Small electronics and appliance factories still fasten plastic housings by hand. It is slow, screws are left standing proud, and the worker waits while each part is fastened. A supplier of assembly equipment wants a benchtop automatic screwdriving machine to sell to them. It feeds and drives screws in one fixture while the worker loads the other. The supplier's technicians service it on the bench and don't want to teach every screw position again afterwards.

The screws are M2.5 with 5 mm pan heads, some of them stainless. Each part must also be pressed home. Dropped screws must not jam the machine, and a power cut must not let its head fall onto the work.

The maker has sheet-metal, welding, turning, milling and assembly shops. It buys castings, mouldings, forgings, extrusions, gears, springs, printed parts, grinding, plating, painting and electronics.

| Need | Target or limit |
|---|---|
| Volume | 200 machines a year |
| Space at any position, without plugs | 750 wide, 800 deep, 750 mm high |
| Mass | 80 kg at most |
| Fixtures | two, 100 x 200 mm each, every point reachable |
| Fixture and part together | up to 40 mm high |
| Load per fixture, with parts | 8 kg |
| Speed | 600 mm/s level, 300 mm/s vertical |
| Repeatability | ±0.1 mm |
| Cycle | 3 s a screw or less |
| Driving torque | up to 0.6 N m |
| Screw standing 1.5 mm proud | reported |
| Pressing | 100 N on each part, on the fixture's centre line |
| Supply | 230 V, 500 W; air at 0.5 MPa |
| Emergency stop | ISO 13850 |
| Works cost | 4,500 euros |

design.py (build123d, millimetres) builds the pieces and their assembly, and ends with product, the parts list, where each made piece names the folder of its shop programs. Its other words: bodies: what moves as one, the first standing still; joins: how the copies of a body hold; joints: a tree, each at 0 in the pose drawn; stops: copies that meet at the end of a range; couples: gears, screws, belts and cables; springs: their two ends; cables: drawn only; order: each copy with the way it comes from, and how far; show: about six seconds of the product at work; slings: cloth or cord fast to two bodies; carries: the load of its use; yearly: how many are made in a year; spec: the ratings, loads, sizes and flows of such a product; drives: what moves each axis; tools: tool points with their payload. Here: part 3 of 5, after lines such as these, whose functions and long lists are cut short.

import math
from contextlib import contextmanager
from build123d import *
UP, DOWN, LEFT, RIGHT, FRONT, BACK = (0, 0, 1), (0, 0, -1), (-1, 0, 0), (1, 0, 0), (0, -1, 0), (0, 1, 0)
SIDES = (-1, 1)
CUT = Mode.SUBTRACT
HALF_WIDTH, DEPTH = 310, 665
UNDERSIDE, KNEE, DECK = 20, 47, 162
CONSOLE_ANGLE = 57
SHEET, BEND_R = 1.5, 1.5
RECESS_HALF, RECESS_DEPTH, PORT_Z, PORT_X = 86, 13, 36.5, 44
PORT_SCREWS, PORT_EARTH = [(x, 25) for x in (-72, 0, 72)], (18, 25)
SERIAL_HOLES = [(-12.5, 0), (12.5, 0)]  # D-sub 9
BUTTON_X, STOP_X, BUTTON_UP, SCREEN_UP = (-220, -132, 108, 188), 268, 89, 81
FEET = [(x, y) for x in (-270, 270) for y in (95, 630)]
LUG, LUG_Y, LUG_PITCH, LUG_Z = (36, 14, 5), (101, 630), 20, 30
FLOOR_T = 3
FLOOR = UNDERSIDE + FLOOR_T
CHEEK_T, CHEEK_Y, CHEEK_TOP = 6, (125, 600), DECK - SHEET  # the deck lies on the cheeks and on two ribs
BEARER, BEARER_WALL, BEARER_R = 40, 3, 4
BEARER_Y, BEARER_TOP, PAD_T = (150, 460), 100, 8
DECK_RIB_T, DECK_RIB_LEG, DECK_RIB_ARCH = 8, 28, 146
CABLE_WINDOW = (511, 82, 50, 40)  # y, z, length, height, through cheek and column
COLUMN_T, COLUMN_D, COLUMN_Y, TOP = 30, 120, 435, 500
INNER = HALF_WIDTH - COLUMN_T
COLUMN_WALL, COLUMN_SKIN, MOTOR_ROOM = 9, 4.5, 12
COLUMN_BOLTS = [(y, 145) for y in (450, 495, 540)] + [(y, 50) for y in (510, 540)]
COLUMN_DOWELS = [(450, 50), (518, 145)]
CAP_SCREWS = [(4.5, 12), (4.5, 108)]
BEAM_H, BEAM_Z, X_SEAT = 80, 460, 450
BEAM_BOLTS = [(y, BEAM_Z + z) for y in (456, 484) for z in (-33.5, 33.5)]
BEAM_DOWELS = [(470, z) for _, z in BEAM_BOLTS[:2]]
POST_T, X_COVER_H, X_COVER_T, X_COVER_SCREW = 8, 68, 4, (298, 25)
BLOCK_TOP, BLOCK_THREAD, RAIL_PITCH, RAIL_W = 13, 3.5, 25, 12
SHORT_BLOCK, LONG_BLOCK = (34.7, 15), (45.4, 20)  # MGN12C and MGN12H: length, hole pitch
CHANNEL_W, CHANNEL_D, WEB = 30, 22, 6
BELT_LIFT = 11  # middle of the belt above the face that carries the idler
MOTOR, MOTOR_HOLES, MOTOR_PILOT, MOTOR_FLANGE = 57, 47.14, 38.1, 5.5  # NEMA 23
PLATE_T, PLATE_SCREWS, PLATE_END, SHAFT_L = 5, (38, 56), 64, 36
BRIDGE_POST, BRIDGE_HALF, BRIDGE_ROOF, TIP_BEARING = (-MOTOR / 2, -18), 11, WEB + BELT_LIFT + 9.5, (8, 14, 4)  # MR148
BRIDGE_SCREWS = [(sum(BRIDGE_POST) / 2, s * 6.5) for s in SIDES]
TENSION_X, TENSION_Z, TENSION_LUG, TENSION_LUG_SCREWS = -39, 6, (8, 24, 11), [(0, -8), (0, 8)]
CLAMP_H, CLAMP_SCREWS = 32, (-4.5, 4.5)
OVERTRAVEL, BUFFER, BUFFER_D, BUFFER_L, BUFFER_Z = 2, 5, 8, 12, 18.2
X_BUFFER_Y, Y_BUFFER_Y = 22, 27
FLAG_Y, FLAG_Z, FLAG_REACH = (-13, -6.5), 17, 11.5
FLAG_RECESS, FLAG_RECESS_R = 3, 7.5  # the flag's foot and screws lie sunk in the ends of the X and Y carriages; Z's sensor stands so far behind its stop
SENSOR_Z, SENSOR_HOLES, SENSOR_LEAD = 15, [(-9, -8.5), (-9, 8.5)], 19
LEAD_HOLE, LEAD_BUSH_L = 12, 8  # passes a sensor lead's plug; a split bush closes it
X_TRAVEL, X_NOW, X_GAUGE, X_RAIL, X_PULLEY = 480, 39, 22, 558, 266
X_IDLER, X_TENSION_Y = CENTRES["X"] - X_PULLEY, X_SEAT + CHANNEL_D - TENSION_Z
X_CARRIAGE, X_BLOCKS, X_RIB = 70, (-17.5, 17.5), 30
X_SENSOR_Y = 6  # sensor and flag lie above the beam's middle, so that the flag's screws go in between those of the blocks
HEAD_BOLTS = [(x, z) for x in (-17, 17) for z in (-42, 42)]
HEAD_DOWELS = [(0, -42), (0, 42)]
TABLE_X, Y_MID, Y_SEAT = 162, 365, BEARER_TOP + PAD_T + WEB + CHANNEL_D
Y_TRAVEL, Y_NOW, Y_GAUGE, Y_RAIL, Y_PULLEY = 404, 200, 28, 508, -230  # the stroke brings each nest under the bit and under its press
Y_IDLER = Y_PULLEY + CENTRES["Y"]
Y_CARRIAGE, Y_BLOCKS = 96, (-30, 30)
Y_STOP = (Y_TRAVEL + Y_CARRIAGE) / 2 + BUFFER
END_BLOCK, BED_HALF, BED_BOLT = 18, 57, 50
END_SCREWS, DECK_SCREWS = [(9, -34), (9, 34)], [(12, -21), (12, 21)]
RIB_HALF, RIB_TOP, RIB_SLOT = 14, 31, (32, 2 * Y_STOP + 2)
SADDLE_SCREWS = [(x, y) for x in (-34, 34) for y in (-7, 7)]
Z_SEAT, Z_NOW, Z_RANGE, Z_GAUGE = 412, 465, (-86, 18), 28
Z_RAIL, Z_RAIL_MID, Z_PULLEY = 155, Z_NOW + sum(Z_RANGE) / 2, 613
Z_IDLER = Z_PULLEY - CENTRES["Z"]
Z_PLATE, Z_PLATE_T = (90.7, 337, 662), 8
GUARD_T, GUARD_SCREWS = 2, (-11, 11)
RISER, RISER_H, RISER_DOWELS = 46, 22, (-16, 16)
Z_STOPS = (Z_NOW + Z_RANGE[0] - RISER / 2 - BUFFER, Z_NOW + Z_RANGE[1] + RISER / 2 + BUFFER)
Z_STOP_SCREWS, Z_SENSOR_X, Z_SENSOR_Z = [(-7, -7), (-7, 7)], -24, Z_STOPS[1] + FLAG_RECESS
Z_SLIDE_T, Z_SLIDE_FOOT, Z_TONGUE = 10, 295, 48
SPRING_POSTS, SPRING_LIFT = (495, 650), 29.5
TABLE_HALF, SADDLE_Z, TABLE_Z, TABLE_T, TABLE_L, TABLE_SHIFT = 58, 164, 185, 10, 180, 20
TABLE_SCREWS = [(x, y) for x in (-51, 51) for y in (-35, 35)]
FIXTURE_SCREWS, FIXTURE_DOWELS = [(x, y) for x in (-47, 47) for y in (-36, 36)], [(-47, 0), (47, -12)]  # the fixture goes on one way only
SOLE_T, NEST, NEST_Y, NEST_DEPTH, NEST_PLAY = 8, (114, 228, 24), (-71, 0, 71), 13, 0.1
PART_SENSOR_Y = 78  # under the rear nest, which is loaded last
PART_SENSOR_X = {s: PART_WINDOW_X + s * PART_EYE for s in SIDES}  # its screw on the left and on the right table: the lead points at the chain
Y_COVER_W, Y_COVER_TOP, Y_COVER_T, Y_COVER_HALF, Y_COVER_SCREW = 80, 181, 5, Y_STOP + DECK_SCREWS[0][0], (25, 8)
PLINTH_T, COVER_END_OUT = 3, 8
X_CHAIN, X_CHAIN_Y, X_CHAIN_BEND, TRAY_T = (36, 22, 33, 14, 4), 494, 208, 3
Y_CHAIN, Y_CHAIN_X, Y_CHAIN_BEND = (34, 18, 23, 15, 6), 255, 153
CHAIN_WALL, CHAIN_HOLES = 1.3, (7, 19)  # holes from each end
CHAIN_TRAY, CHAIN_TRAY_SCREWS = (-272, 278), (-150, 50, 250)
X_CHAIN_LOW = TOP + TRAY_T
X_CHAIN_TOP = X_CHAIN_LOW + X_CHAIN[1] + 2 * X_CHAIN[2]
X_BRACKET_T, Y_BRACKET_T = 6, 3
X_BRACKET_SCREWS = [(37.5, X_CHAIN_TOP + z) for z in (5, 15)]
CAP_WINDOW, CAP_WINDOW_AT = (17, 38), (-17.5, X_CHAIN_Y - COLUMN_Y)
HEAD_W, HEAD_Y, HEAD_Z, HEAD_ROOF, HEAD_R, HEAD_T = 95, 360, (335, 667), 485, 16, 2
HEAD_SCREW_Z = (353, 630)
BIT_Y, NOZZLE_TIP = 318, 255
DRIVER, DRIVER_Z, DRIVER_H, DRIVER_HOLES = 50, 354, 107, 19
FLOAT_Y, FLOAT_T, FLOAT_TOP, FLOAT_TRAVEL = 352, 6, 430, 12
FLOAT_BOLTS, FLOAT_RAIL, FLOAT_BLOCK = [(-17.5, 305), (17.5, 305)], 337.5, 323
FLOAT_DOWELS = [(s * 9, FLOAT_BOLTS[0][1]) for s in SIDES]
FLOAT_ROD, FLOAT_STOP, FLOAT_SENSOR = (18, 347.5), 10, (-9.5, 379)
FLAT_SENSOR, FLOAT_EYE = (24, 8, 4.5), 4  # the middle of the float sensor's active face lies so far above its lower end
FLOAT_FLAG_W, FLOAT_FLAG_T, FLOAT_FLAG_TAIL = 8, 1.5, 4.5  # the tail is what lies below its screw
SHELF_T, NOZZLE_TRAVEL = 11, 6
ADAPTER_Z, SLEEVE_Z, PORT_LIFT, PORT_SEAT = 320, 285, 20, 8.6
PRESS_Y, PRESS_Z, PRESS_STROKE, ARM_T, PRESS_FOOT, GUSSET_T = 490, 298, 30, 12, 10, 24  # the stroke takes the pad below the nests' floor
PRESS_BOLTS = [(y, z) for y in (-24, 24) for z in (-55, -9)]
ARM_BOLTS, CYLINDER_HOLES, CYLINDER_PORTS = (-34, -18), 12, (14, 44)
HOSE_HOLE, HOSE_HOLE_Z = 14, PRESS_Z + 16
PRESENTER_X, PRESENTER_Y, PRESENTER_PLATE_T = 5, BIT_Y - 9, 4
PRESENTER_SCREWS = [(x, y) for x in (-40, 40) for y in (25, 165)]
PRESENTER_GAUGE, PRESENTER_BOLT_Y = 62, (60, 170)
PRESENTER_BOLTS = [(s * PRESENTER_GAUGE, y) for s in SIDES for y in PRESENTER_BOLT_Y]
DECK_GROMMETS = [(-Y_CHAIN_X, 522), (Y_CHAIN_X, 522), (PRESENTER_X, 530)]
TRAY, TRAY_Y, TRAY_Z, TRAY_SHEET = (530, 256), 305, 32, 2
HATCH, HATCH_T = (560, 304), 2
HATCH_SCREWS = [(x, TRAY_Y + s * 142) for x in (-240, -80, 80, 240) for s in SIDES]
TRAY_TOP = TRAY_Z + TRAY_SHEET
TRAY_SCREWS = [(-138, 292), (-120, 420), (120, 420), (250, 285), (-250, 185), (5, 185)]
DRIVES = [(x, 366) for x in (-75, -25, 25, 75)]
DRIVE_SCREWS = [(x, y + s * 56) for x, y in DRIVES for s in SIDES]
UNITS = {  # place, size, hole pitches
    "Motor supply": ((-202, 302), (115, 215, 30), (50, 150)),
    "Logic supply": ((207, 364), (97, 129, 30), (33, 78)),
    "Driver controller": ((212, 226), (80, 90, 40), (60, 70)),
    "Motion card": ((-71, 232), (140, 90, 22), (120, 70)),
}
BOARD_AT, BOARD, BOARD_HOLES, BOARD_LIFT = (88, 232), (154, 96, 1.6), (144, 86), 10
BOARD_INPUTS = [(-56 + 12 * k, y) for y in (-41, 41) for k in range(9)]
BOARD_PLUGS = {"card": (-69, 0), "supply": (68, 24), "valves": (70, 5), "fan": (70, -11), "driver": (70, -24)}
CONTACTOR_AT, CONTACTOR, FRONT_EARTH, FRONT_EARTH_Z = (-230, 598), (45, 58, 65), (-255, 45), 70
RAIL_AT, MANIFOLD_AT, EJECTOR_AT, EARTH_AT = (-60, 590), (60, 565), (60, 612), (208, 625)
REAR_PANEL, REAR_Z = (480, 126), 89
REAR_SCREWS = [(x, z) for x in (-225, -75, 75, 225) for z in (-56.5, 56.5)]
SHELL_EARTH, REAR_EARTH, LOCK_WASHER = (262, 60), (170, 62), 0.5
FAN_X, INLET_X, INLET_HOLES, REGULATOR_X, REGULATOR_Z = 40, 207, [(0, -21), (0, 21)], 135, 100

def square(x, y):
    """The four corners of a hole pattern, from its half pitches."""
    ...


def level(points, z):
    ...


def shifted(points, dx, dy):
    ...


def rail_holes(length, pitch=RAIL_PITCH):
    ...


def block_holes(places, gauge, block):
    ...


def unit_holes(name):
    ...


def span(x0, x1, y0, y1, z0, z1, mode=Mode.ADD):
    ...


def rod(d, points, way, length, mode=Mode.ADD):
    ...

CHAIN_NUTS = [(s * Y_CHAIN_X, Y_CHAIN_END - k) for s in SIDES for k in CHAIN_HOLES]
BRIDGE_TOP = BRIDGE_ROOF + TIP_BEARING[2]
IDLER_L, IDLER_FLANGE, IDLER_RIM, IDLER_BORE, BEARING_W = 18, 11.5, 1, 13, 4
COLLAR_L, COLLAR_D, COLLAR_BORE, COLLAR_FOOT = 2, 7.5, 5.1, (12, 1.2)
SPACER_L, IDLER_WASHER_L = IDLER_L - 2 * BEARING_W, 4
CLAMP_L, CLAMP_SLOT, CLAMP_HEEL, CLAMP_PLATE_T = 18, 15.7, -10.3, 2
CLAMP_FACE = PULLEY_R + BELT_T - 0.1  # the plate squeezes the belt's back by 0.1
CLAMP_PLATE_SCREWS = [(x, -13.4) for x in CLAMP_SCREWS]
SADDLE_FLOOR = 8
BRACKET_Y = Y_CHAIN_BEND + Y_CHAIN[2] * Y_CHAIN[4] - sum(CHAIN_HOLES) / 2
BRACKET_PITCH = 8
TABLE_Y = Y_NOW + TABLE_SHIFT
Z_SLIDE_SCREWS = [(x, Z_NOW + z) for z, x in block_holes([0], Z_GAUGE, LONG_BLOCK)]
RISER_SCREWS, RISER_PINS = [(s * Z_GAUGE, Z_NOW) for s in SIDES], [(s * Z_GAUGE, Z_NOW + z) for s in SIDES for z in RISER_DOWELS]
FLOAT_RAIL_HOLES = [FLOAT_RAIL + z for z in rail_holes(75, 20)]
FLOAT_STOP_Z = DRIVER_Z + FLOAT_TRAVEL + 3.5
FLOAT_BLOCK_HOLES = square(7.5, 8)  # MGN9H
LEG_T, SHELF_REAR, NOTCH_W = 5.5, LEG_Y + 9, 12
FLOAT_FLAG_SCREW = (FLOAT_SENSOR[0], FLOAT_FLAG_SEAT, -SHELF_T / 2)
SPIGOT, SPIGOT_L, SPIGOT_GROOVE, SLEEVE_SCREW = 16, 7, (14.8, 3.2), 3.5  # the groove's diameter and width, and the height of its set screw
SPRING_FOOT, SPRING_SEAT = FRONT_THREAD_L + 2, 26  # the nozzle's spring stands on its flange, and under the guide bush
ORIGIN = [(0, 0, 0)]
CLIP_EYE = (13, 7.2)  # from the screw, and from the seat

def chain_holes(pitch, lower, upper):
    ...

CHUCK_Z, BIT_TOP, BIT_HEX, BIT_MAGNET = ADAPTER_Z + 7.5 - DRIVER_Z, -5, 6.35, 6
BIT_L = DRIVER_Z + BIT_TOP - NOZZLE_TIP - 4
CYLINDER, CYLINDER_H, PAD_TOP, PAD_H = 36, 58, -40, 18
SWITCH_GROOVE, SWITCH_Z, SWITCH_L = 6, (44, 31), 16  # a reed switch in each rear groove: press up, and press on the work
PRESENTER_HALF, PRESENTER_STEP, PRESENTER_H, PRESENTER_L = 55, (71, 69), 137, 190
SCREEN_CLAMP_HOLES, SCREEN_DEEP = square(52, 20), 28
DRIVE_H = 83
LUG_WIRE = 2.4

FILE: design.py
def make_lock_washer():
    with BuildPart() as part:
        with BuildSketch():
            Circle(4)
            Circle(2.15, mode=CUT)
            with PolarLocations(4, 9):
                Rectangle(2, 0.8, mode=CUT)
        extrude(amount=LOCK_WASHER)
    return part.part


def make_earth_lug():
    with BuildPart() as part:
        rod(9, ORIGIN, UP, 0.8)
        span(-2, 2, -15, 0, 0, 0.8)
        rod(4.4, [(0, -15, LUG_WIRE)], BACK, 8)
        rod(4.3, ORIGIN, UP, 1, CUT)
    return part.part


# ---------------------------------------------------------------- where everything goes, in the order of assembly

PLACES, BODIES, ORDER, JOINS = {}, {"frame": []}, [], []
STEPS = [ORDER]
# Set screws and all screws on the axes go in with medium threadlocker.
SCREWS = {"Cap": "ISO4762", "Button": "ISO7380", "Countersunk": "ISO10642", "Set": "ISO4026"}


def frame(origin, up=UP, x=None):
    return Location(Plane(origin=origin, z_dir=up, x_dir=x or (BACK if abs(up[0]) > 0.5 else RIGHT)))


def heading(place, way):
    return tuple(round(v, 4) + 0.0 for v in (place * Pos(way)).position - place.position)


def point(place, at):
    return tuple(round(v, 3) for v in (place * Pos(at)).position)


def note(piece, places, body="frame"):
    """Enters copies of a piece, and gives their names."""
    first = len(PLACES.setdefault(piece, []))
    PLACES[piece] += places
    names = [f"{piece}-{first + k + 1}" for k in range(len(places))]
    BODIES.setdefault(body, []).extend(names)
    return names


def put(names, way=UP, travel=150, **how):
    STEPS[-1].append({"put": list(names), **(how or ({"from": way, "travel": travel} if STEPS[-1] else {}))})
    return names


def fit(piece, places, way=UP, body="frame", travel=150, **how):
    return put(note(piece, places if isinstance(places, list) else [places], body), way, travel, **how)


def screw(kind, size, place, points, way=UP, body="frame", travel=0):
    """Screws whose heads bear at the points of a frame; `way` is where they come from, in that frame."""
    return fit(f"{kind} screw {size}", [place * frame(p, way) for p in points], heading(place, way), body, travel or int(size.split("x")[1]) + 8)


def screw_chain_end(chain, size, holes, sheet, body):
    """Screws through a bracket and a chain's last link, with lock nuts inside the link."""
    top = size[1] + 2 * size[2]
    screw("Button", "M3x10" if sheet < 4 else "M3x12", chain, [(x, 0, top + sheet) for x in holes], UP, body)
    way = heading(chain, LEFT)
    fit("Lock nut M3", [chain * frame((x, 0, top - CHAIN_WALL), DOWN) for x in holes], body=body, path=[(0, 0, -7), tuple(40 * v for v in way), (0, 0, 40)])


def join(first, second, how):
    JOINS.extend([a, b, how] for a in first for b in second)


@contextmanager
def aside(name, way=UP, travel=250):
    STEPS.append([])
    yield
    steps = STEPS.pop()
    STEPS[-1].append({"group": name, "steps": steps})
    put(["@" + name], way, travel)


WORLD = Location()
X_AXIS = frame((0, X_SEAT, BEAM_Z), FRONT)
Y_AXES = {"y1": frame((-TABLE_X, Y_MID, Y_SEAT), UP, FRONT), "y2": frame((TABLE_X, Y_MID, Y_SEAT), UP, FRONT)}
Z_AXIS = frame((X_NOW, Z_SEAT, 0), FRONT, DOWN)
HEAD = frame((X_NOW, Z_SEAT, 0), FRONT)
BIT = Pos(X_NOW, BIT_Y, 0)
MOTOR_L = {"Motor": 56, "X motor": 64}
BELT_AXES = {}  # the copies and places of each axis that the joints name


def fit_motor(name, axis, motor, pulley, face, body):
    """Motor, plate and pulley, which go under the web as one."""
    at, up = axis * Pos(pulley, 0, face - WEB - PLATE_T), heading(axis, UP)
    case, rotor = note(f"{motor} stator", [at], body), note(f"{motor} rotor", [at], f"{name} motor")
    put(case + rotor)
    fit("Motor plate", at, up, body)
    screw("Cap", "M4x10", at, level(square(MOTOR_HOLES / 2, MOTOR_HOLES / 2), -MOTOR_FLANGE), DOWN, body)
    hub = axis * Pos(pulley, 0, face + BELT_LIFT - 16)
    wheel = fit("Pulley", hub, up, f"{name} motor")
    screw("Set", "M4x5", hub, [(8.5, 0, 3.5)], RIGHT, f"{name} motor")  # on the shaft's flat
    screw("Set", "M4x5", hub, [(0, 9, 3.5)], BACK, f"{name} motor")
    BELT_AXES[name] = {"motor": case + rotor, "pulley": wheel[0], "pulley at": point(hub, (0, 0, 16)), "up": up, "on": body, "buffers": []}


def fit_belt(name, axis, belt_name, pulley, idler, face, now, body, carriage):
    up, at = heading(axis, UP), axis * Pos(idler, 0, face + COLLAR_L)
    fit("Idler collar", axis * Pos(idler, 0, face), up, body)
    rings = []
    for z in (0, IDLER_L - BEARING_W):
        inner, outer = note("Bearing inner ring", [at * Pos(0, 0, z)], body), note("Bearing outer ring", [at * Pos(0, 0, z)], f"{name} idler")
        rings += outer
        put(inner + outer, up)
        if not z:
            wheel = fit("Idler", at, up, f"{name} idler")
            fit("Idler spacer", at * Pos(0, 0, BEARING_W), up, body)
    join(rings, wheel, "press")
    fit("Idler washer", at * Pos(0, 0, IDLER_L), up, body)
    screw("Button", "M5x30", at, [(0, 0, IDLER_L + IDLER_WASHER_L)], UP, body)
    # the clamp is screwed shut on the endless belt at the bench, and the two are laid over the wheels by hand
    band = fit(belt_name, axis * Pos(pulley, 0, face + BELT_LIFT), body=body, in_place="threaded")
    with aside(f"{name} clamp", up, 150):
        top = axis * Pos(now, 0, face + CHANNEL_D + BLOCK_TOP)
        clamp = fit("Belt clamp", top, up, carriage)
        plate = top * frame((0, CLAMP_FACE, 0), BACK, LEFT)
        fit("Clamp plate", plate, heading(plate, UP), carriage, 30)
        screw("Button", "M3x8", plate, level(CLAMP_PLATE_SCREWS, CLAMP_PLATE_T), UP, carriage)
    foot = axis * Pos(pulley, 0, face - WEB)
    with aside(f"{name} bridge", up, 60):
        bridge = fit("Bearing bridge", foot, body=body)
        seat = [foot * Pos(0, 0, BRIDGE_ROOF)]
        inner, outer = note("Tip bearing inner ring", seat, f"{name} motor"), note("Tip bearing outer ring", seat, body)
        put(inner + outer, heading(axis, DOWN), 50)
    join(outer, bridge, "press")
    join(inner, BELT_AXES[name]["motor"][1:], "press")
    screw("Cap", "M3x30", foot, level(BRIDGE_SCREWS, BRIDGE_TOP - 5), UP, body)
    BELT_AXES[name].update({"idler": wheel[0], "idler at": point(at, (0, 0, IDLER_L / 2)), "belt": band[0], "clamp": clamp[0]})

def fit_tensioner(axis, pulley, face, body):
    at = axis * Pos(pulley + TENSION_X, 0, face)
    fit("Tension lug", at, heading(axis, UP), body)
    screw("Cap", "M3x16", at, level(TENSION_LUG_SCREWS, TENSION_LUG[2]), UP, body)
    screw("Cap", "M4x25", at, [(-TENSION_LUG[0] / 2, 0, TENSION_Z)], LEFT, body)


def fit_guides(axis, rail, length, middle, gauge, block, places, body, carriage):
    fit(rail, [axis * Pos(middle, s * gauge, 0) for s in SIDES], heading(axis, UP), body)
    screw("Cap", "M3x10", axis, [(middle + x, s * gauge, 3.5) for x in rail_holes(length) for s in SIDES], UP, body)
    for x in places:
        fit(block, [axis * Pos(x, s * gauge, 0) for s in SIDES], heading(axis, RIGHT), carriage, middle + length / 2 - x + 70)


def fit_flag(axis, end, y, body):
    at = axis * frame((end, y, FLAG_Z), LEFT)
    fit("Flag", at, heading(axis, LEFT), body, 20)
    screw("Button", "M3x5", at, [(x, 0, 1) for x in FLAG_Y], UP, body)


def fit_home_sensor(at, size="M3x10", body="frame"):
    fit("Home sensor", at, heading(at, UP), body)
    screw("Button", size, at, level(SENSOR_HOLES, 6), UP, body)


def fit_earth(at, host, sheet=SHEET, count=1):
    """A stud on a sheet's inner face. The first lug has a nut of its own; the others fan out above it. Gives the lugs' places."""
    way, nut_high = heading(at, UP), 3.2
    join(fit("Earth stud" if count == 1 else "Main earth stud", at * Pos(0, 0, -sheet), heading(at, DOWN), travel=20), host, "press")
    fit("Lock washer", at, way, travel=20)
    lugs, z = [], LOCK_WASHER
    for k in range(count):
        lugs.append(at * Pos(0, 0, z) * Rot(0, 0, -90 * k))
        fit("Earth lug", lugs[-1], way, travel=20)
        z += 0.8
        if k in (0, count - 1):
            fit("Nut M4", at * Pos(0, 0, z), way, travel=20)
            z += nut_high
    return lugs


def fit_buffers(name, piece, at, points, way, body="frame"):
    """The buffers of one end of an axis."""
    BELT_AXES[name]["buffers"].append(fit(piece, [at * frame(p, way) for p in points], heading(at, way), body, 15)[0])


def fit_column(side):
    name, inward, outward = ("Left column", "Right column")[side > 0], (-side, 0, 0), (side, 0, 0)
    cheek = side * (INNER - CHEEK_T)
    upright = fit(name, Pos(side * INNER, COLUMN_Y, 0), outward, travel=60)
    screw("Cap", "M6x16", WORLD, [(cheek, y, z) for y, z in COLUMN_BOLTS], inward)
    fit("Cable entry", frame((cheek, *CABLE_WINDOW[:2]), outward), inward, travel=30)
    join(fit("Hose bush", frame((side * INNER, PRESS_Y, HOSE_HOLE_Z), outward), inward, travel=30), upright, "press")
    return upright


# Chassis: MIG fillet welds
floor = fit("Floor", Pos(0, 0, UNDERSIDE))
cheeks = put(note("Left cheek", [frame((CHEEK_T - INNER, 0, 0), LEFT, FRONT)]) + note("Cheek", [frame((INNER - CHEEK_T, 0, 0), RIGHT)]))
bearers = fit("Bearer", [Pos(0, y, BEARER_TOP - BEARER / 2) for y in BEARER_Y])
join(cheeks, floor + bearers, "weld")
pads = []
for bearer, y in zip(bearers, BEARER_Y):
    pads += fit("Bed pad", [Pos(s * TABLE_X, y, BEARER_TOP) for s in SIDES])
    join(pads[-2:], [bearer], "weld")
join(fit("Deck rib", [frame((PRESENTER_X + s * PRESENTER_GAUGE - DECK_RIB_T / 2, 0, 0), RIGHT) for s in SIDES]), bearers, "weld")
join(fit("Shell lug", [frame((x, y, 0), RIGHT) for x in (SHEET - HALF_WIDTH, HALF_WIDTH - SHEET - LUG[2]) for y in LUG_Y]), floor, "weld")
join(fit("Clinch nut M4", [Pos(x, y, FLOOR) for x, y in HATCH_SCREWS], travel=15), floor, "press")
FLOOR_LUGS = fit_earth(Pos(*EARTH_AT, FLOOR), floor, FLOOR_T, 5)
FRONT_FLOOR_LUG, = fit_earth(frame((*FRONT_EARTH, FLOOR), UP, FRONT), floor, FLOOR_T)
fit("Foot", [Pos(x, y, 0) for x, y in FEET], DOWN, travel=40)
fit("Foot nut", [Pos(x, y, FLOOR) for x, y in FEET])
for pad, at in zip(pads, PLACES["Bed pad"]):
    join(fit("Dowel 6x14", at, travel=30), [pad], "press")
for s, cheek in zip(SIDES, cheeks):
    join(fit("Dowel 6x14", [frame((s * (INNER - CHEEK_T), y, z), (s, 0, 0)) for y, z in COLUMN_DOWELS], (s, 0, 0), travel=30), [cheek], "press")

# Gantry: the X axis goes onto the left column by its dowels, and the right column closes the frame
left = fit_column(-1)
join(fit("Lead bush", frame((-INNER - SENSOR_LEAD, COLUMN_Y, BEAM_Z + X_SENSOR_Y), BACK), FRONT, travel=30), left, "press")
carriage = X_AXIS * Pos(X_NOW, 0, 0)
with aside("x axis", RIGHT, 80):
    fit_motor("x", X_AXIS, "X motor", -X_PULLEY, -CHANNEL_D, "frame")
    beam = fit("Beam", X_AXIS, RIGHT, travel=200)
    screw("Button", "M4x10", X_AXIS, [(x - X_PULLEY, 0, -CHANNEL_D) for x in PLATE_SCREWS])
    fit_belt("x", X_AXIS, "X belt", -X_PULLEY, X_IDLER, -CHANNEL_D, X_NOW, "frame", "x carriage")
    fit_guides(X_AXIS, "X rail", X_RAIL, 0, X_GAUGE, "Short block", [X_NOW + x for x in X_BLOCKS], "frame", "x carriage")
    BELT_AXES["x"]["meets"] = fit("X carriage", carriage, FRONT, "x carriage")[0]
    screw("Cap", "M3x8", carriage, level(block_holes(X_BLOCKS, X_GAUGE, SHORT_BLOCK), BLOCK_TOP + 5), UP, "x carriage")
    screw("Cap", "M4x12", carriage, [(x, 0, BLOCK_TOP + 3.8) for x in CLAMP_SCREWS], UP, "x carriage")
    fit_flag(carriage, FLAG_RECESS - X_CARRIAGE / 2, X_SENSOR_Y, "x carriage")
    join(fit("Dowel 5x12", [carriage * Pos(x, y, X_RIB - 6.5) for x, y in HEAD_DOWELS], FRONT, "x carriage"), ["X carriage-1"], "press")
    for s in SIDES:
        join(fit("Dowel 5x12", [frame((s * (INNER - 6), y, z), (s, 0, 0)) for y, z in BEAM_DOWELS], (s, 0, 0), travel=30), beam, "press")
for s in SIDES:
    if s > 0:
        fit_column(s)
    screw("Cap", "M5x20", WORLD, [(s * (INNER + COLUMN_WALL), y, z) for y, z in BEAM_BOLTS], (s, 0, 0), travel=50)
screw("Countersunk", "M4x25", WORLD, [(-HALF_WIDTH, X_TENSION_Y, BEAM_Z)], LEFT)

# Safety relay, contactors, terminals and valves
CONTACTOR_RAIL = frame((*CONTACTOR_AT, FLOOR), UP, BACK)
for piece, at, size, lift in (("Mounting rail", Pos(*RAIL_AT, FLOOR), "M3x4", 1), ("Mounting rail", CONTACTOR_RAIL, "M3x4", 1),
                              ("Valve manifold", Pos(*MANIFOLD_AT, FLOOR), "M3x25", 22), ("Ejector", Pos(*EJECTOR_AT, FLOOR), "M3x6", 3)):
    fit(piece, at)
    screw("Cap", size, at, [(s * 45, 0, lift) for s in SIDES])
RELAY_X, TERMINAL_X = RAIL_AT[0] - 13, RAIL_AT[0] + 24
join(fit("Safety relay", Pos(RELAY_X, RAIL_AT[1], FLOOR)) + fit("Terminal block", Pos(TERMINAL_X, RAIL_AT[1], FLOOR)), ["Mounting rail-1"], "snap")
join(fit("Contactor", [CONTACTOR_RAIL * Pos(s * (CONTACTOR[0] + 1) / 2, 0, 0) for s in SIDES]), ["Mounting rail-2"], "snap")

# The electrical tray goes into the bare chassis from below. It is wired, set and serviced from above, with the shell off
with aside("hatch", DOWN, 130):
    hatch = fit("Hatch", Pos(0, TRAY_Y, UNDERSIDE - HATCH_T))
    join(fit("Tray standoff", [Pos(x, y, UNDERSIDE - HATCH_T) for x, y in TRAY_SCREWS], DOWN, travel=20), hatch, "press")
    with aside("electrical tray"):
        tray = fit("Electrical tray", Pos(0, TRAY_Y, TRAY_Z))
        posts = shifted(square(BOARD_HOLES[0] / 2, BOARD_HOLES[1] / 2), *BOARD_AT)
        join(fit("Board standoff", [Pos(x, y, TRAY_Z) for x, y in posts], DOWN, travel=15), tray, "press")
        join(fit("Clinch nut M4", [frame((x, y, TRAY_Z), DOWN) for x, y in DRIVE_SCREWS], DOWN, travel=15), tray, "press")
        for name, (at, _, _) in UNITS.items():
            fit(name, Pos(*at, TRAY_TOP))
            screw("Button", "M4x6", WORLD, level(unit_holes(name), TRAY_Z), DOWN)
        fit("Stepper drive", [Pos(x, y, TRAY_TOP) for x, y in DRIVES])
        screw("Cap", "M4x8", WORLD, level(DRIVE_SCREWS, TRAY_TOP + 3))
        fit("Interface board", Pos(*BOARD_AT, TRAY_Z + BOARD_LIFT))
        screw("Button", "M3x6", WORLD, level(posts, TRAY_Z + BOARD_LIFT + BOARD[2]))
    screw("Button", "M4x10", WORLD, level(TRAY_SCREWS, TRAY_TOP))
screw("Button", "M4x8", WORLD, level(HATCH_SCREWS, UNDERSIDE - HATCH_T), DOWN)

PORT = frame((0, RECESS_DEPTH + SHEET, FLOOR), FRONT)
with aside("port panel"):
    panel = fit("Port panel", PORT)
    join(fit("Power switch", PORT * Pos(PORT_X, PORT_Z - FLOOR, SHEET), FRONT), panel, "snap")
    socket = PORT * Pos(-PORT_X, PORT_Z - FLOOR, 0)
    fit("Serial socket", socket, BACK)
    screw("Button", "M3x5", socket, level(SERIAL_HOLES, SHEET))
    PORT_LUG, = fit_earth(frame((*PORT_EARTH, FLOOR + SHEET), UP, LEFT), panel)
screw("Button", "M3x5", WORLD, level(PORT_SCREWS, FLOOR + SHEET))

# Y axes
for name, axis in Y_AXES.items():
    table, now = f"{name} table", Y_MID - Y_NOW
    with aside(f"{name} axis", UP, 200):
        fit_motor(name, axis, "Motor", Y_PULLEY, -CHANNEL_D, "frame")
        fit("Y bed", axis)
        screw("Button", "M4x10", axis, [(Y_PULLEY + x, 0, -CHANNEL_D) for x in PLATE_SCREWS])
        fit_belt(name, axis, "Y belt", Y_PULLEY, Y_IDLER, -CHANNEL_D, now, "frame", table)
        fit_tensioner(axis, Y_PULLEY, -CHANNEL_D, "frame")
        fit_guides(axis, "Y rail", Y_RAIL, 0, Y_GAUGE, "Short block", [now + x for x in Y_BLOCKS], "frame", table)
        carriage = axis * Pos(now, 0, 0)
        BELT_AXES[name]["meets"] = fit("Y carriage", carriage, UP, table)[0]
        screw("Cap", "M3x8", carriage, level(block_holes(Y_BLOCKS, Y_GAUGE, SHORT_BLOCK), BLOCK_TOP + 5), UP, table)
        screw("Cap", "M4x16", carriage, [(x, 0, RIB_TOP - 10) for x in CLAMP_SCREWS], UP, table)
        fit_flag(carriage, FLAG_RECESS - Y_CARRIAGE / 2, 0, table)
        for turn in (0, 180):
            end = axis * Rot(0, 0, turn) * Pos(Y_STOP, 0, 0)
            fit("End block", end)
            screw("Cap", "M4x20", end, level(END_SCREWS, 13))
            fit_buffers(name, "Buffer", end, [(0, s * Y_BUFFER_Y, BUFFER_Z) for s in SIDES], LEFT)
        fit_home_sensor(axis * Pos(-Y_STOP, 0, SENSOR_Z))
    screw("Cap", "M6x12", axis, [(Y_MID - y, s * BED_BOLT, -CHANNEL_D) for y in BEARER_Y for s in SIDES])

# Shell
SLOPE = math.radians(CONSOLE_ANGLE)
OUTWARD = (0, -round(math.sin(SLOPE), 6), round(math.cos(SLOPE), 6))
INWARD = tuple(-v for v in OUTWARD)


def console(x, up, out=0):
    return frame((x, up * math.cos(SLOPE), KNEE + up * math.sin(SLOPE)), OUTWARD) * Pos(0, 0, out)


with aside("rear shell", BACK, 260):
    shell = fit("Rear shell", Pos(0, 0, DECK - SHEET))
    nuts = fit("Clinch nut M4", [frame((x, DEPTH - SHEET, REAR_Z + z), FRONT) for x, z in REAR_SCREWS], FRONT, travel=20)
    nuts += fit("Clinch nut M3", [frame((x, y, DECK - SHEET), DOWN) for x, y in CHAIN_NUTS], DOWN)
    join(nuts, shell, "press")
    SHELL_LUG, = fit_earth(frame((SHELL_EARTH[0], DEPTH - SHEET, SHELL_EARTH[1]), FRONT), shell)
    fit("Grommet", [Pos(x, y, DECK) for x, y in DECK_GROMMETS])
with aside("shell", FRONT, 460):
    shell = fit("Shell", Pos(0, 0, DECK - SHEET))
    FRONT_LUG, = fit_earth(frame((SHEET - HALF_WIDTH, FRONT_EARTH[1], FRONT_EARTH_Z), RIGHT), shell)
    screen = console(0, SCREEN_UP)
    case, glass = note("Touch panel", [screen]), note("Touch glass", [screen])
    put(case + glass, OUTWARD)
    join(case, glass, "glue")  # bonded by the panel's maker
    fit("Panel clamp", [screen * Rot(0, 0, turn) for turn in (0, 180)], INWARD, travel=50)
    screw("Button", "M3x8", screen, level(SCREEN_CLAMP_HOLES, -SCREEN_DEEP - 2), DOWN)
    fit("Push button", [console(x, BUTTON_UP) for x in BUTTON_X], OUTWARD)
    fit("Button nut", [console(x, BUTTON_UP, -SHEET - 3) for x in BUTTON_X], INWARD, travel=50)
    stop = console(STOP_X, BUTTON_UP)
    fit("Stop guard", stop, OUTWARD)
    put(note("Stop switch", [stop]) + note("Stop mushroom", [stop]), OUTWARD)
    fit("Stop nut", console(STOP_X, BUTTON_UP, -SHEET - 5), INWARD, travel=60)
for s in SIDES:
    screw("Button", "M4x6", WORLD, [(s * HALF_WIDTH, y + e * LUG_PITCH / 2, LUG_Z) for y in LUG_Y for e in SIDES], (s, 0, 0))

# Tables
for (name, axis), s in zip(Y_AXES.items(), SIDES):
    table, x = f"{name} table", s * TABLE_X
    fit("Y plinth", Pos(x, Y_MID, DECK))
    for turn in (0, 180):
        end = Pos(x, Y_MID, DECK + PLINTH_T) * Rot(0, 0, turn) * Pos(0, -Y_COVER_HALF, 0)
        fit("Cover end", end)
        screw("Button", "M4x16", end, [(a, 0, 3) for _, a in DECK_SCREWS])
    saddle = Pos(x, Y_NOW, SADDLE_Z)
    fit("Saddle", saddle, UP, table)
    screw("Countersunk", "M5x16", saddle, [(b, a, SADDLE_FLOOR) for a, b in SADDLE_SCREWS], UP, table)
    cover = frame((x, Y_MID, Y_COVER_TOP), UP, FRONT)
    fit("Y cover", cover)
    screw("Countersunk", "M3x10", cover, level(square(Y_COVER_HALF - Y_COVER_SCREW[1], Y_COVER_SCREW[0]), 0))
    top = Pos(x, TABLE_Y, TABLE_Z)
    plate = fit("Table", top, UP, table)
    screw("Cap", "M5x16", top, level(shifted(TABLE_SCREWS, 0, -TABLE_SHIFT), TABLE_T - 5.4), UP, table)
    fit("Part sensor", top * Pos(PART_SENSOR_X[s], PART_SENSOR_Y, 5) * Rot(0, 0, 90 - 90 * s), UP, table)
    screw("Countersunk", "M3x8", top, [(PART_SENSOR_X[s], PART_SENSOR_Y, 9.5)], UP, table)
    join(fit("Dowel 6x24", [top * Pos(a, b, 2) for a, b in FIXTURE_DOWELS], UP, table), plate, "press")
    chain = frame((s * Y_CHAIN_X, Y_CHAIN_BEND, DECK), UP, FRONT)
    fixed, moving = chain_holes(*Y_CHAIN[2:])
    fit("Y chain", chain)
    screw("Button", "M3x6", chain, [(a, 0, CHAIN_WALL) for a in fixed])
    bracket = frame((x + s * TABLE_HALF, BRACKET_Y, TABLE_Z), (s, 0, 0), (0, s, 0))
    fit("Y chain bracket", bracket, UP, table)
    screw("Button", "M4x10", bracket, [(e * BRACKET_PITCH, 5, Y_BRACKET_T) for e in SIDES], UP, table)
    screw_chain_end(chain, Y_CHAIN, moving, Y_BRACKET_T, table)
    fit("Fixture sole", top * Pos(0, 0, TABLE_T), UP, table)
    nest = top * Pos(0, 0, TABLE_T + SOLE_T)
    fixture = fit("Fixture nest", nest, UP, table)
    screw("Cap", "M5x25", nest, level(FIXTURE_SCREWS, NEST[2] - 16), UP, table)
    join(fit("Workpiece", nest * Pos(0, NEST_Y[0], NEST[2] - NEST_DEPTH), UP, table), fixture, "rests")

# Presenter and presses
stand = Pos(PRESENTER_X, PRESENTER_Y, DECK)
PRESENTER = stand * Pos(0, 0, PRESENTER_PLATE_T)
with aside("presenter", FRONT, 520):
    base, housing, lid, track, display = [note(f"Presenter {part}", [PRESENTER]) for part in ("base", "housing", "lid", "track", "display")]
    eyes = note("Presenter eye", [PRESENTER * Pos(s * 20, 14, PRESENTER_STEP[1]) for s in SIDES])
    put(base + housing + lid + track + display + eyes)
    join(lid, housing, "rests")
    join(display + eyes, housing, "glue")
    fit("Presenter plate", stand, DOWN)
    screw("Countersunk", "M4x20", stand, level(PRESENTER_SCREWS, 0), DOWN)
screw("Button", "M4x12", stand, level(PRESENTER_BOLTS, PRESENTER_PLATE_T))

for s, name in zip(SIDES, ("left press", "right press")):
    wall, at = [Pos(s * x, PRESS_Y, PRESS_Z) * Rot(0, 0, 90 - 90 * s) for x in (INNER, TABLE_X)]
    with aside(name, (-s, 0, 0), 40):
        switches = [Pos(s * TABLE_X + e * SWITCH_GROOVE, PRESS_Y + CYLINDER / 2, PRESS_Z + z) for e, z in zip(SIDES, SWITCH_Z)]
        put(note("Press cylinder", [at]) + note("Reed switch", switches) + note("Press rod", [at], name))
        fit("Air fitting", [at * frame((CYLINDER / 2, 0, z), RIGHT) for z in CYLINDER_PORTS], (s, 0, 0))
        fit("Press arm", at, DOWN)
        screw("Cap", "M4x20", at, level(square(CYLINDER_HOLES, CYLINDER_HOLES), -ARM_T), DOWN)
        fit("Press pad", at * Pos(0, 0, PAD_TOP), DOWN, name)
        fit("Press bracket", wall, DOWN)
        screw("Cap", "M5x16", wall, [(x, 0, -5.4) for x in ARM_BOLTS])
    screw("Cap", "M5x16", wall, [(2 - PRESS_FOOT, y, z) for y, z in PRESS_BOLTS], LEFT, travel=200)

# The beam's sensor, buffers and covers
fit_home_sensor(X_AXIS * Pos(-INNER, X_SENSOR_Y, SENSOR_Z))
for turn in (180, 0):
    post = X_AXIS * Rot(0, 0, turn) * Pos(INNER, 0, X_SEAT - COLUMN_Y)
    fit("Cover post", post, FRONT)
    fit_buffers("x", "Buffer", post, [(0, s * X_BUFFER_Y, BUFFER_Z - X_SEAT + COLUMN_Y) for s in SIDES], LEFT)
cover = X_AXIS * Pos(0, 0, X_SEAT - COLUMN_Y + POST_T)
fit("X cover", cover, FRONT)
screw("Countersunk", "M4x20", cover, level(square(*X_COVER_SCREW), X_COVER_T))
for s, name in zip(SIDES, ("Left column cap", "Right column cap")):
    cap = Pos(s * INNER, COLUMN_Y, TOP - SHEET)
    fit(name, cap)
    screw("Button", "M3x6", cap, [(s * x, y, SHEET) for x, y in CAP_SCREWS])
fit("Cap grommet", Pos(-INNER, COLUMN_Y, TOP - SHEET) * Pos(*CAP_WINDOW_AT, 0), travel=20)
fit("Chain tray", Pos(0, X_CHAIN_Y, TOP))
screw("Countersunk", "M3x6", WORLD, [(x, X_CHAIN_Y, X_CHAIN_LOW) for x in CHAIN_TRAY_SCREWS])

# Z axis
with aside("z axis", FRONT, 60):
    fit_motor("z", Z_AXIS, "Motor", -Z_PULLEY, 0, "x carriage")
    plate = fit("Z back plate", HEAD, FRONT, "x carriage")
    screw("Button", "M4x10", Z_AXIS, [(x - Z_PULLEY, 0, 0) for x in PLATE_SCREWS], UP, "x carriage")
    fit_belt("z", Z_AXIS, "Z belt", -Z_PULLEY, -Z_IDLER, 0, -Z_NOW, "x carriage", "z slide")
    fit_tensioner(Z_AXIS, -Z_PULLEY, 0, "x carriage")
    fit_guides(Z_AXIS, "Z rail", Z_RAIL, -Z_RAIL_MID, Z_GAUGE, "Long block", [-Z_NOW], "x carriage", "z slide")
    for z, way in zip(Z_STOPS, (BACK, FRONT)):
        stop = HEAD * frame((Z_GAUGE, z, 0), UP, way)
        fit("Z stop", stop, FRONT, "x carriage")
        screw("Cap", "M4x20", stop, level(Z_STOP_SCREWS, 13), UP, "x carriage")
        fit_buffers("z", "Z buffer", stop, [(0, 0, BUFFER_Z)], RIGHT, "x carriage")
    home = Z_AXIS * Pos(-Z_SENSOR_Z, Z_SENSOR_X, 0)
    join(fit("Lead bush", home * Pos(-SENSOR_LEAD, 0, -LEAD_BUSH_L), FRONT, "x carriage"), plate, "press")
    fit("Z sensor block", home, FRONT, "x carriage")
    fit_home_sensor(home * Pos(0, 0, SENSOR_Z), "M3x25", "x carriage")
    fit("Long spring post", [HEAD * Pos(s * Z_GAUGE, SPRING_POSTS[1], 0) for s in SIDES], FRONT, "x carriage")
    guard = Pos(X_NOW, Z_SEAT, Z_PLATE[1] - GUARD_T)
    fit("Belt guard", guard, DOWN, "x carriage")
    screw("Button", "M3x6", guard, [(x, Z_PLATE_T / 2, 0) for x in GUARD_SCREWS], DOWN, "x carriage")
screw("Cap", "M5x12", HEAD, level(shifted(HEAD_BOLTS, 0, BEAM_Z), -4), UP, "x carriage")
slide = HEAD * Pos(0, 0, BLOCK_TOP + RISER_H)
with aside("z slide", FRONT):
    plate = fit("Z slide", slide, body="z slide")
    pins = fit("Dowel 4x12", [slide * Pos(x, z, -6) for x, z in RISER_PINS], BACK, "z slide", 30)
    pins += fit("Dowel 4x12", [slide * Pos(x, z, Z_SLIDE_T - 6) for x, z in FLOAT_DOWELS], FRONT, "z slide", 30)
    join(pins, plate, "press")
    BELT_AXES["z"]["meets"] = fit("Z riser", [Z_AXIS * Pos(-Z_NOW, s * Z_GAUGE, BLOCK_TOP) for s in SIDES], BACK, "z slide")[1]
    screw("Cap", "M4x12", slide, level(RISER_SCREWS, Z_SLIDE_T - 4.2), UP, "z slide")
    fit_flag(Z_AXIS * Pos(-Z_NOW, 0, 0), -RISER / 2, Z_SENSOR_X, "z slide")
    fit("Short spring post", [slide * frame((s * Z_GAUGE, SPRING_POSTS[0], 0), DOWN) for s in SIDES], BACK, "z slide")
screw("Cap", "M3x30", slide, level(Z_SLIDE_SCREWS, Z_SLIDE_T - 5), UP, "z slide")
screw("Cap", "M4x12", slide, [(0, Z_NOW + z, Z_SLIDE_T - 4.2) for z in CLAMP_SCREWS], UP, "z slide")
BALANCE_FEET = [point(HEAD, (s * Z_GAUGE, SPRING_POSTS[0] + 2, SPRING_LIFT)) for s in SIDES]
for foot, s in zip(BALANCE_FEET, SIDES):
    fit("Balance spring", Pos(foot), (s, 0, 0), "x carriage", 60)

# Driver, float and nozzle
FLOAT = frame((X_NOW, FLOAT_Y, 0), FRONT)
driver, sleeve = BIT * Pos(0, 0, DRIVER_Z), BIT * Pos(0, 0, SLEEVE_Z)
FLOAT_FEET = [(X_NOW + s * FLOAT_ROD[0], FLOAT_ROD[1], DRIVER_Z) for s in SIDES]
with aside("driver", FRONT):
    fit("Float plate", FLOAT, body="z slide")
    fit("Float rail", FLOAT * frame((0, FLOAT_RAIL, 0), UP, BACK), FRONT, "z slide")
    screw("Cap", "M3x8", FLOAT, [(0, z, 3) for z in FLOAT_RAIL_HOLES], UP, "z slide")
    float_stop = screw("Cap", "M4x6", FLOAT, [(FLOAT_STOP, FLOAT_STOP_Z, 0)], UP, "z slide")[0]
    fit("Float sensor", FLOAT * frame((*FLOAT_SENSOR, 0), UP, BACK), FRONT, "z slide")
    screw("Countersunk", "M3x10", FLOAT, [(*FLOAT_SENSOR, FLAT_SENSOR[2])], UP, "z slide")
    fit("Float block", FLOAT * frame((0, FLOAT_BLOCK, 0), UP, BACK), DOWN, "float")
    with aside("driver bracket", FRONT, 150):
        fit("Driver bracket", driver, body="float")
        flag_seat = driver * frame(FLOAT_FLAG_SCREW, BACK, LEFT)
        fit("Float flag", flag_seat, BACK, "float", 20)
        fit("Flag screw, thread lock", flag_seat * Pos(0, 0, FLOAT_FLAG_T), BACK, "float", 20)
    screw("Countersunk", "M3x8", FLOAT, level(shifted(FLOAT_BLOCK_HOLES, 0, FLOAT_BLOCK), 10 + LEG_T), UP, "float")
    fit("Float spring", [Pos(foot) for foot in FLOAT_FEET], FRONT, "float")
    fit("Shoulder screw", [Pos(x, y, FLOAT_TOP) for x, y, _ in FLOAT_FEET], UP, "float")
    put([note(f"Driver {part}", [driver], "float")[0] for part in ("nose", "body", "cap")] + note("Driver spindle", [driver], "spindle"))
    screw("Cap", "M4x12", driver, level(square(DRIVER_HOLES, DRIVER_HOLES), 5 - SHELF_T), DOWN, "float")
    magnet = fit("Bit magnet", driver * Pos(0, 0, BIT_TOP), DOWN, "spindle")
    join(magnet, ["Driver spindle-1"], "glue")  # bonded by the driver's maker
    join(fit("Bit", driver * Pos(0, 0, BIT_TOP - BIT_L), DOWN, "spindle"), magnet, "magnet")
    fit("Nose adapter", BIT * Pos(0, 0, ADAPTER_Z), DOWN, "float")
    with aside("sleeve", DOWN, 150):
        housing = fit("Vacuum sleeve", sleeve, body="float")
        join(fit("Guide bush", sleeve * Pos(0, 0, SPRING_SEAT), DOWN, "float"), housing, "press")
    screw("Set", "M3x8", BIT, [(-SPIGOT_GROOVE[0] / 2 - 8, 0, ADAPTER_Z + SLEEVE_SCREW)], LEFT, "float")
    fit("Nozzle spring", sleeve * Pos(0, 0, SPRING_FOOT), DOWN, "float")
    fit("Nozzle", BIT * Pos(0, 0, NOZZLE_TIP), DOWN, "nozzle")
    fit("Front piece", sleeve, DOWN, "float")
screw("Cap", "M5x20", FLOAT, level(FLOAT_BOLTS, -4), UP, "z slide", 90)
fit("Air fitting", sleeve * frame((PORT_SEAT, 0, PORT_LIFT), RIGHT), RIGHT, "float", 30)

# Chain and covers
chain = Pos(X_CHAIN_BEND, X_CHAIN_Y, X_CHAIN_LOW)
fixed, moving = chain_holes(*X_CHAIN[2:])
fit("X chain", chain)
screw("Button", "M3x8", chain, [(a, 0, CHAIN_WALL) for a in fixed])
fit("X chain bracket", Pos(X_NOW, Z_SEAT + Z_PLATE_T, X_CHAIN_TOP), UP, "x carriage")
screw("Cap", "M4x16", HEAD, level(X_BRACKET_SCREWS, 0), UP, "x carriage")
screw_chain_end(chain, X_CHAIN, moving, X_BRACKET_T, "x carriage")
fit("Head cover", frame((X_NOW, HEAD_Y + HEAD_T, 0), FRONT), UP, "x carriage", 360)
CLIP = frame((X_NOW - HEAD_W / 2, Z_SEAT + Z_PLATE_T / 2, HEAD_SCREW_Z[1]), LEFT)
fit("Cable clip", CLIP, LEFT, "x carriage", 30)
screw("Button", "M3x8", CLIP, [(0, 0, 1)], UP, "x carriage")
for s, heights in zip(SIDES, (HEAD_SCREW_Z[:1], HEAD_SCREW_Z)):
    screw("Button", "M3x6", HEAD, [(s * HEAD_W / 2, z, -Z_PLATE_T / 2) for z in heights], (s, 0, 0), "x carriage")

REAR = frame((0, DEPTH, REAR_Z), BACK, LEFT)
with aside("rear panel", BACK):
    panel = fit("Rear panel", REAR)
    REAR_LUG, = fit_earth(frame((REAR_EARTH[0], DEPTH, REAR_EARTH[1]), FRONT, UP), panel)
    fit("Fan", REAR * Pos(-FAN_X, 0, 0), FRONT)
    screw("Button", "M4x10", REAR, level(shifted(square(35.75, 35.75), -FAN_X, 0), SHEET))
    fit("Mains inlet", REAR * Pos(-INLET_X, 0, SHEET), BACK)
    holes = shifted(INLET_HOLES, -INLET_X, 0)
    screw("Button", "M3x8", REAR, level(holes, SHEET + 3))
    fit("Nut M3", [REAR * frame(p, DOWN) for p in level(holes, 0)], FRONT, travel=60)
    fit("Air regulator", REAR * Pos(-REGULATOR_X, REGULATOR_Z - REAR_Z, SHEET), BACK)
    screw("Button", "M4x10", REAR, [(-REGULATOR_X + s * 14, REGULATOR_Z - REAR_Z, 0) for s in SIDES], DOWN)
screw("Button", "M4x6", REAR, level(REAR_SCREWS, SHEET))

# ---------------------------------------------------------------- cables and hoses
# Leads to the shells, the tray and the rear panel have a service loop that lets these come off; they are drawn without it


def run(d, finish, *path):
    """A cable along straight runs with round corners. A name in the path changes the body; a fourth number is that corner's radius, 0 where it hangs free."""
    corners, body = [], "frame"
    for item in path:
        if isinstance(item, str):
            body = item
        else:
            corners.append((body, Vector(item[:3]), item[3] if len(item) > 3 else 3.2 * d))
    ways = [(b[1] - a[1]).normalized() for a, b in zip(corners, corners[1:])]
    through = [(corners[0][0], corners[0][1], ways[0])]
    for (body, at, radius), before, after in zip(corners[1:], ways, ways[1:]):
        back = radius * math.tan(math.radians(before.get_angle(after)) / 2)
        through += [(body, at - before * back, before), (body, at + after * back, after)] if radius else [(body, at, (before + after).normalized())]
    through.append((corners[-1][0], corners[-1][1], ways[-1]))
    through = [p for p, q in zip(through, through[1:] + [None]) if q is None or (q[1] - p[1]).length > 0.5]
    return {"d": d, "finish": finish, "through": [[body, [round(v, 2) for v in at], [round(v, 3) for v in way]] for body, at, way in through]}


BLACK, GREY, GREEN, BLUE, RED, EARTH = "black rubber", "grey rubber", "#3fb544 plastic", "#2a62c9 plastic", "red plastic", "#9db82a plastic"
BLACK_HOSE, BLUE_HOSE, CLEAR_HOSE = "black plastic hose", "blue plastic hose", "#d9d9d4 plastic hose"
DRIVE_TOP, PLUG_TOP, WINDOW_Z = TRAY_TOP + DRIVE_H, TRAY_Z + BOARD_LIFT + BOARD[2] + 7, CABLE_WINDOW[1] + 8
INPUT = shifted(BOARD_INPUTS, *BOARD_AT)
VACUUM, TORQUE, FLOAT_HIGH, X_HOME, Z_HOME, PRESENTER_READY = 4, 5, 6, 9, 10, 15  # the board's inputs, counted from 0
TABLE_INPUTS, PRESS_INPUTS = (11, 13), ((7, 8), (16, 17))
THIN_LEADS = [FLOAT_HIGH, *PRESS_INPUTS[0], *PRESS_INPUTS[1]]
PLUG = {name: (x + BOARD_AT[0], y + BOARD_AT[1]) for name, (x, y) in BOARD_PLUGS.items()}
DRIVE_X = dict(zip(("y1", "x", "z", "y2"), (x for x, _ in DRIVES)))
CHAIN_IN, CHAIN_OUT = X_CHAIN_LOW + X_CHAIN[1] / 2, X_CHAIN_TOP - X_CHAIN[1] / 2


def to_head(lane, y):
    """From the window in the left cheek up the column and through the chain."""
    lane, bend, r = X_CHAIN_Y + lane, X_CHAIN_BEND + 0.93 * X_CHAIN[2], 0.9 * X_CHAIN[2]
    return [(-300, y, WINDOW_Z), (-300, y, 160), (-300, lane, 380), (-300, lane, CHAIN_IN), (bend, lane, CHAIN_IN, r), "x carriage", (bend, lane, CHAIN_OUT, r)]


def from_drive(name, y, z):
    x = DRIVE_X[name]
    return [(x, 396, DRIVE_TOP), (x, 396, 140), (x, y, 140), (x, y, z)]


def from_input(k, y, z):
    """From the board over the drives to the cable way behind the rear bearer. The thin leads run below the others."""
    x, rise, over = (36 + 4 * (k - X_HOME), 80, 128) if k not in THIN_LEADS else (38 + 4 * THIN_LEADS.index(k), 86, 124)
    return [(*INPUT[k], PLUG_TOP), (*INPUT[k], rise), (x, 298, rise), (x, 298, over), (x, y, over), (x, y, z)]


def through_clip(lane, down, out):
    """From the chain's end, behind the Z motor, and through the clip on the head's side at so much off its middle."""
    x, y, z = point(CLIP, (0, CLIP_EYE[0] + down, CLIP_EYE[1] + out))
    return [(x, X_CHAIN_Y + lane, CHAIN_OUT, 20), (x, y + 22, z, 20), (x, y - 22, z, 20)]


def from_lug(lug, length=13):
    return [point(lug, (0, -15 - y, LUG_WIRE)) for y in (0, length)]
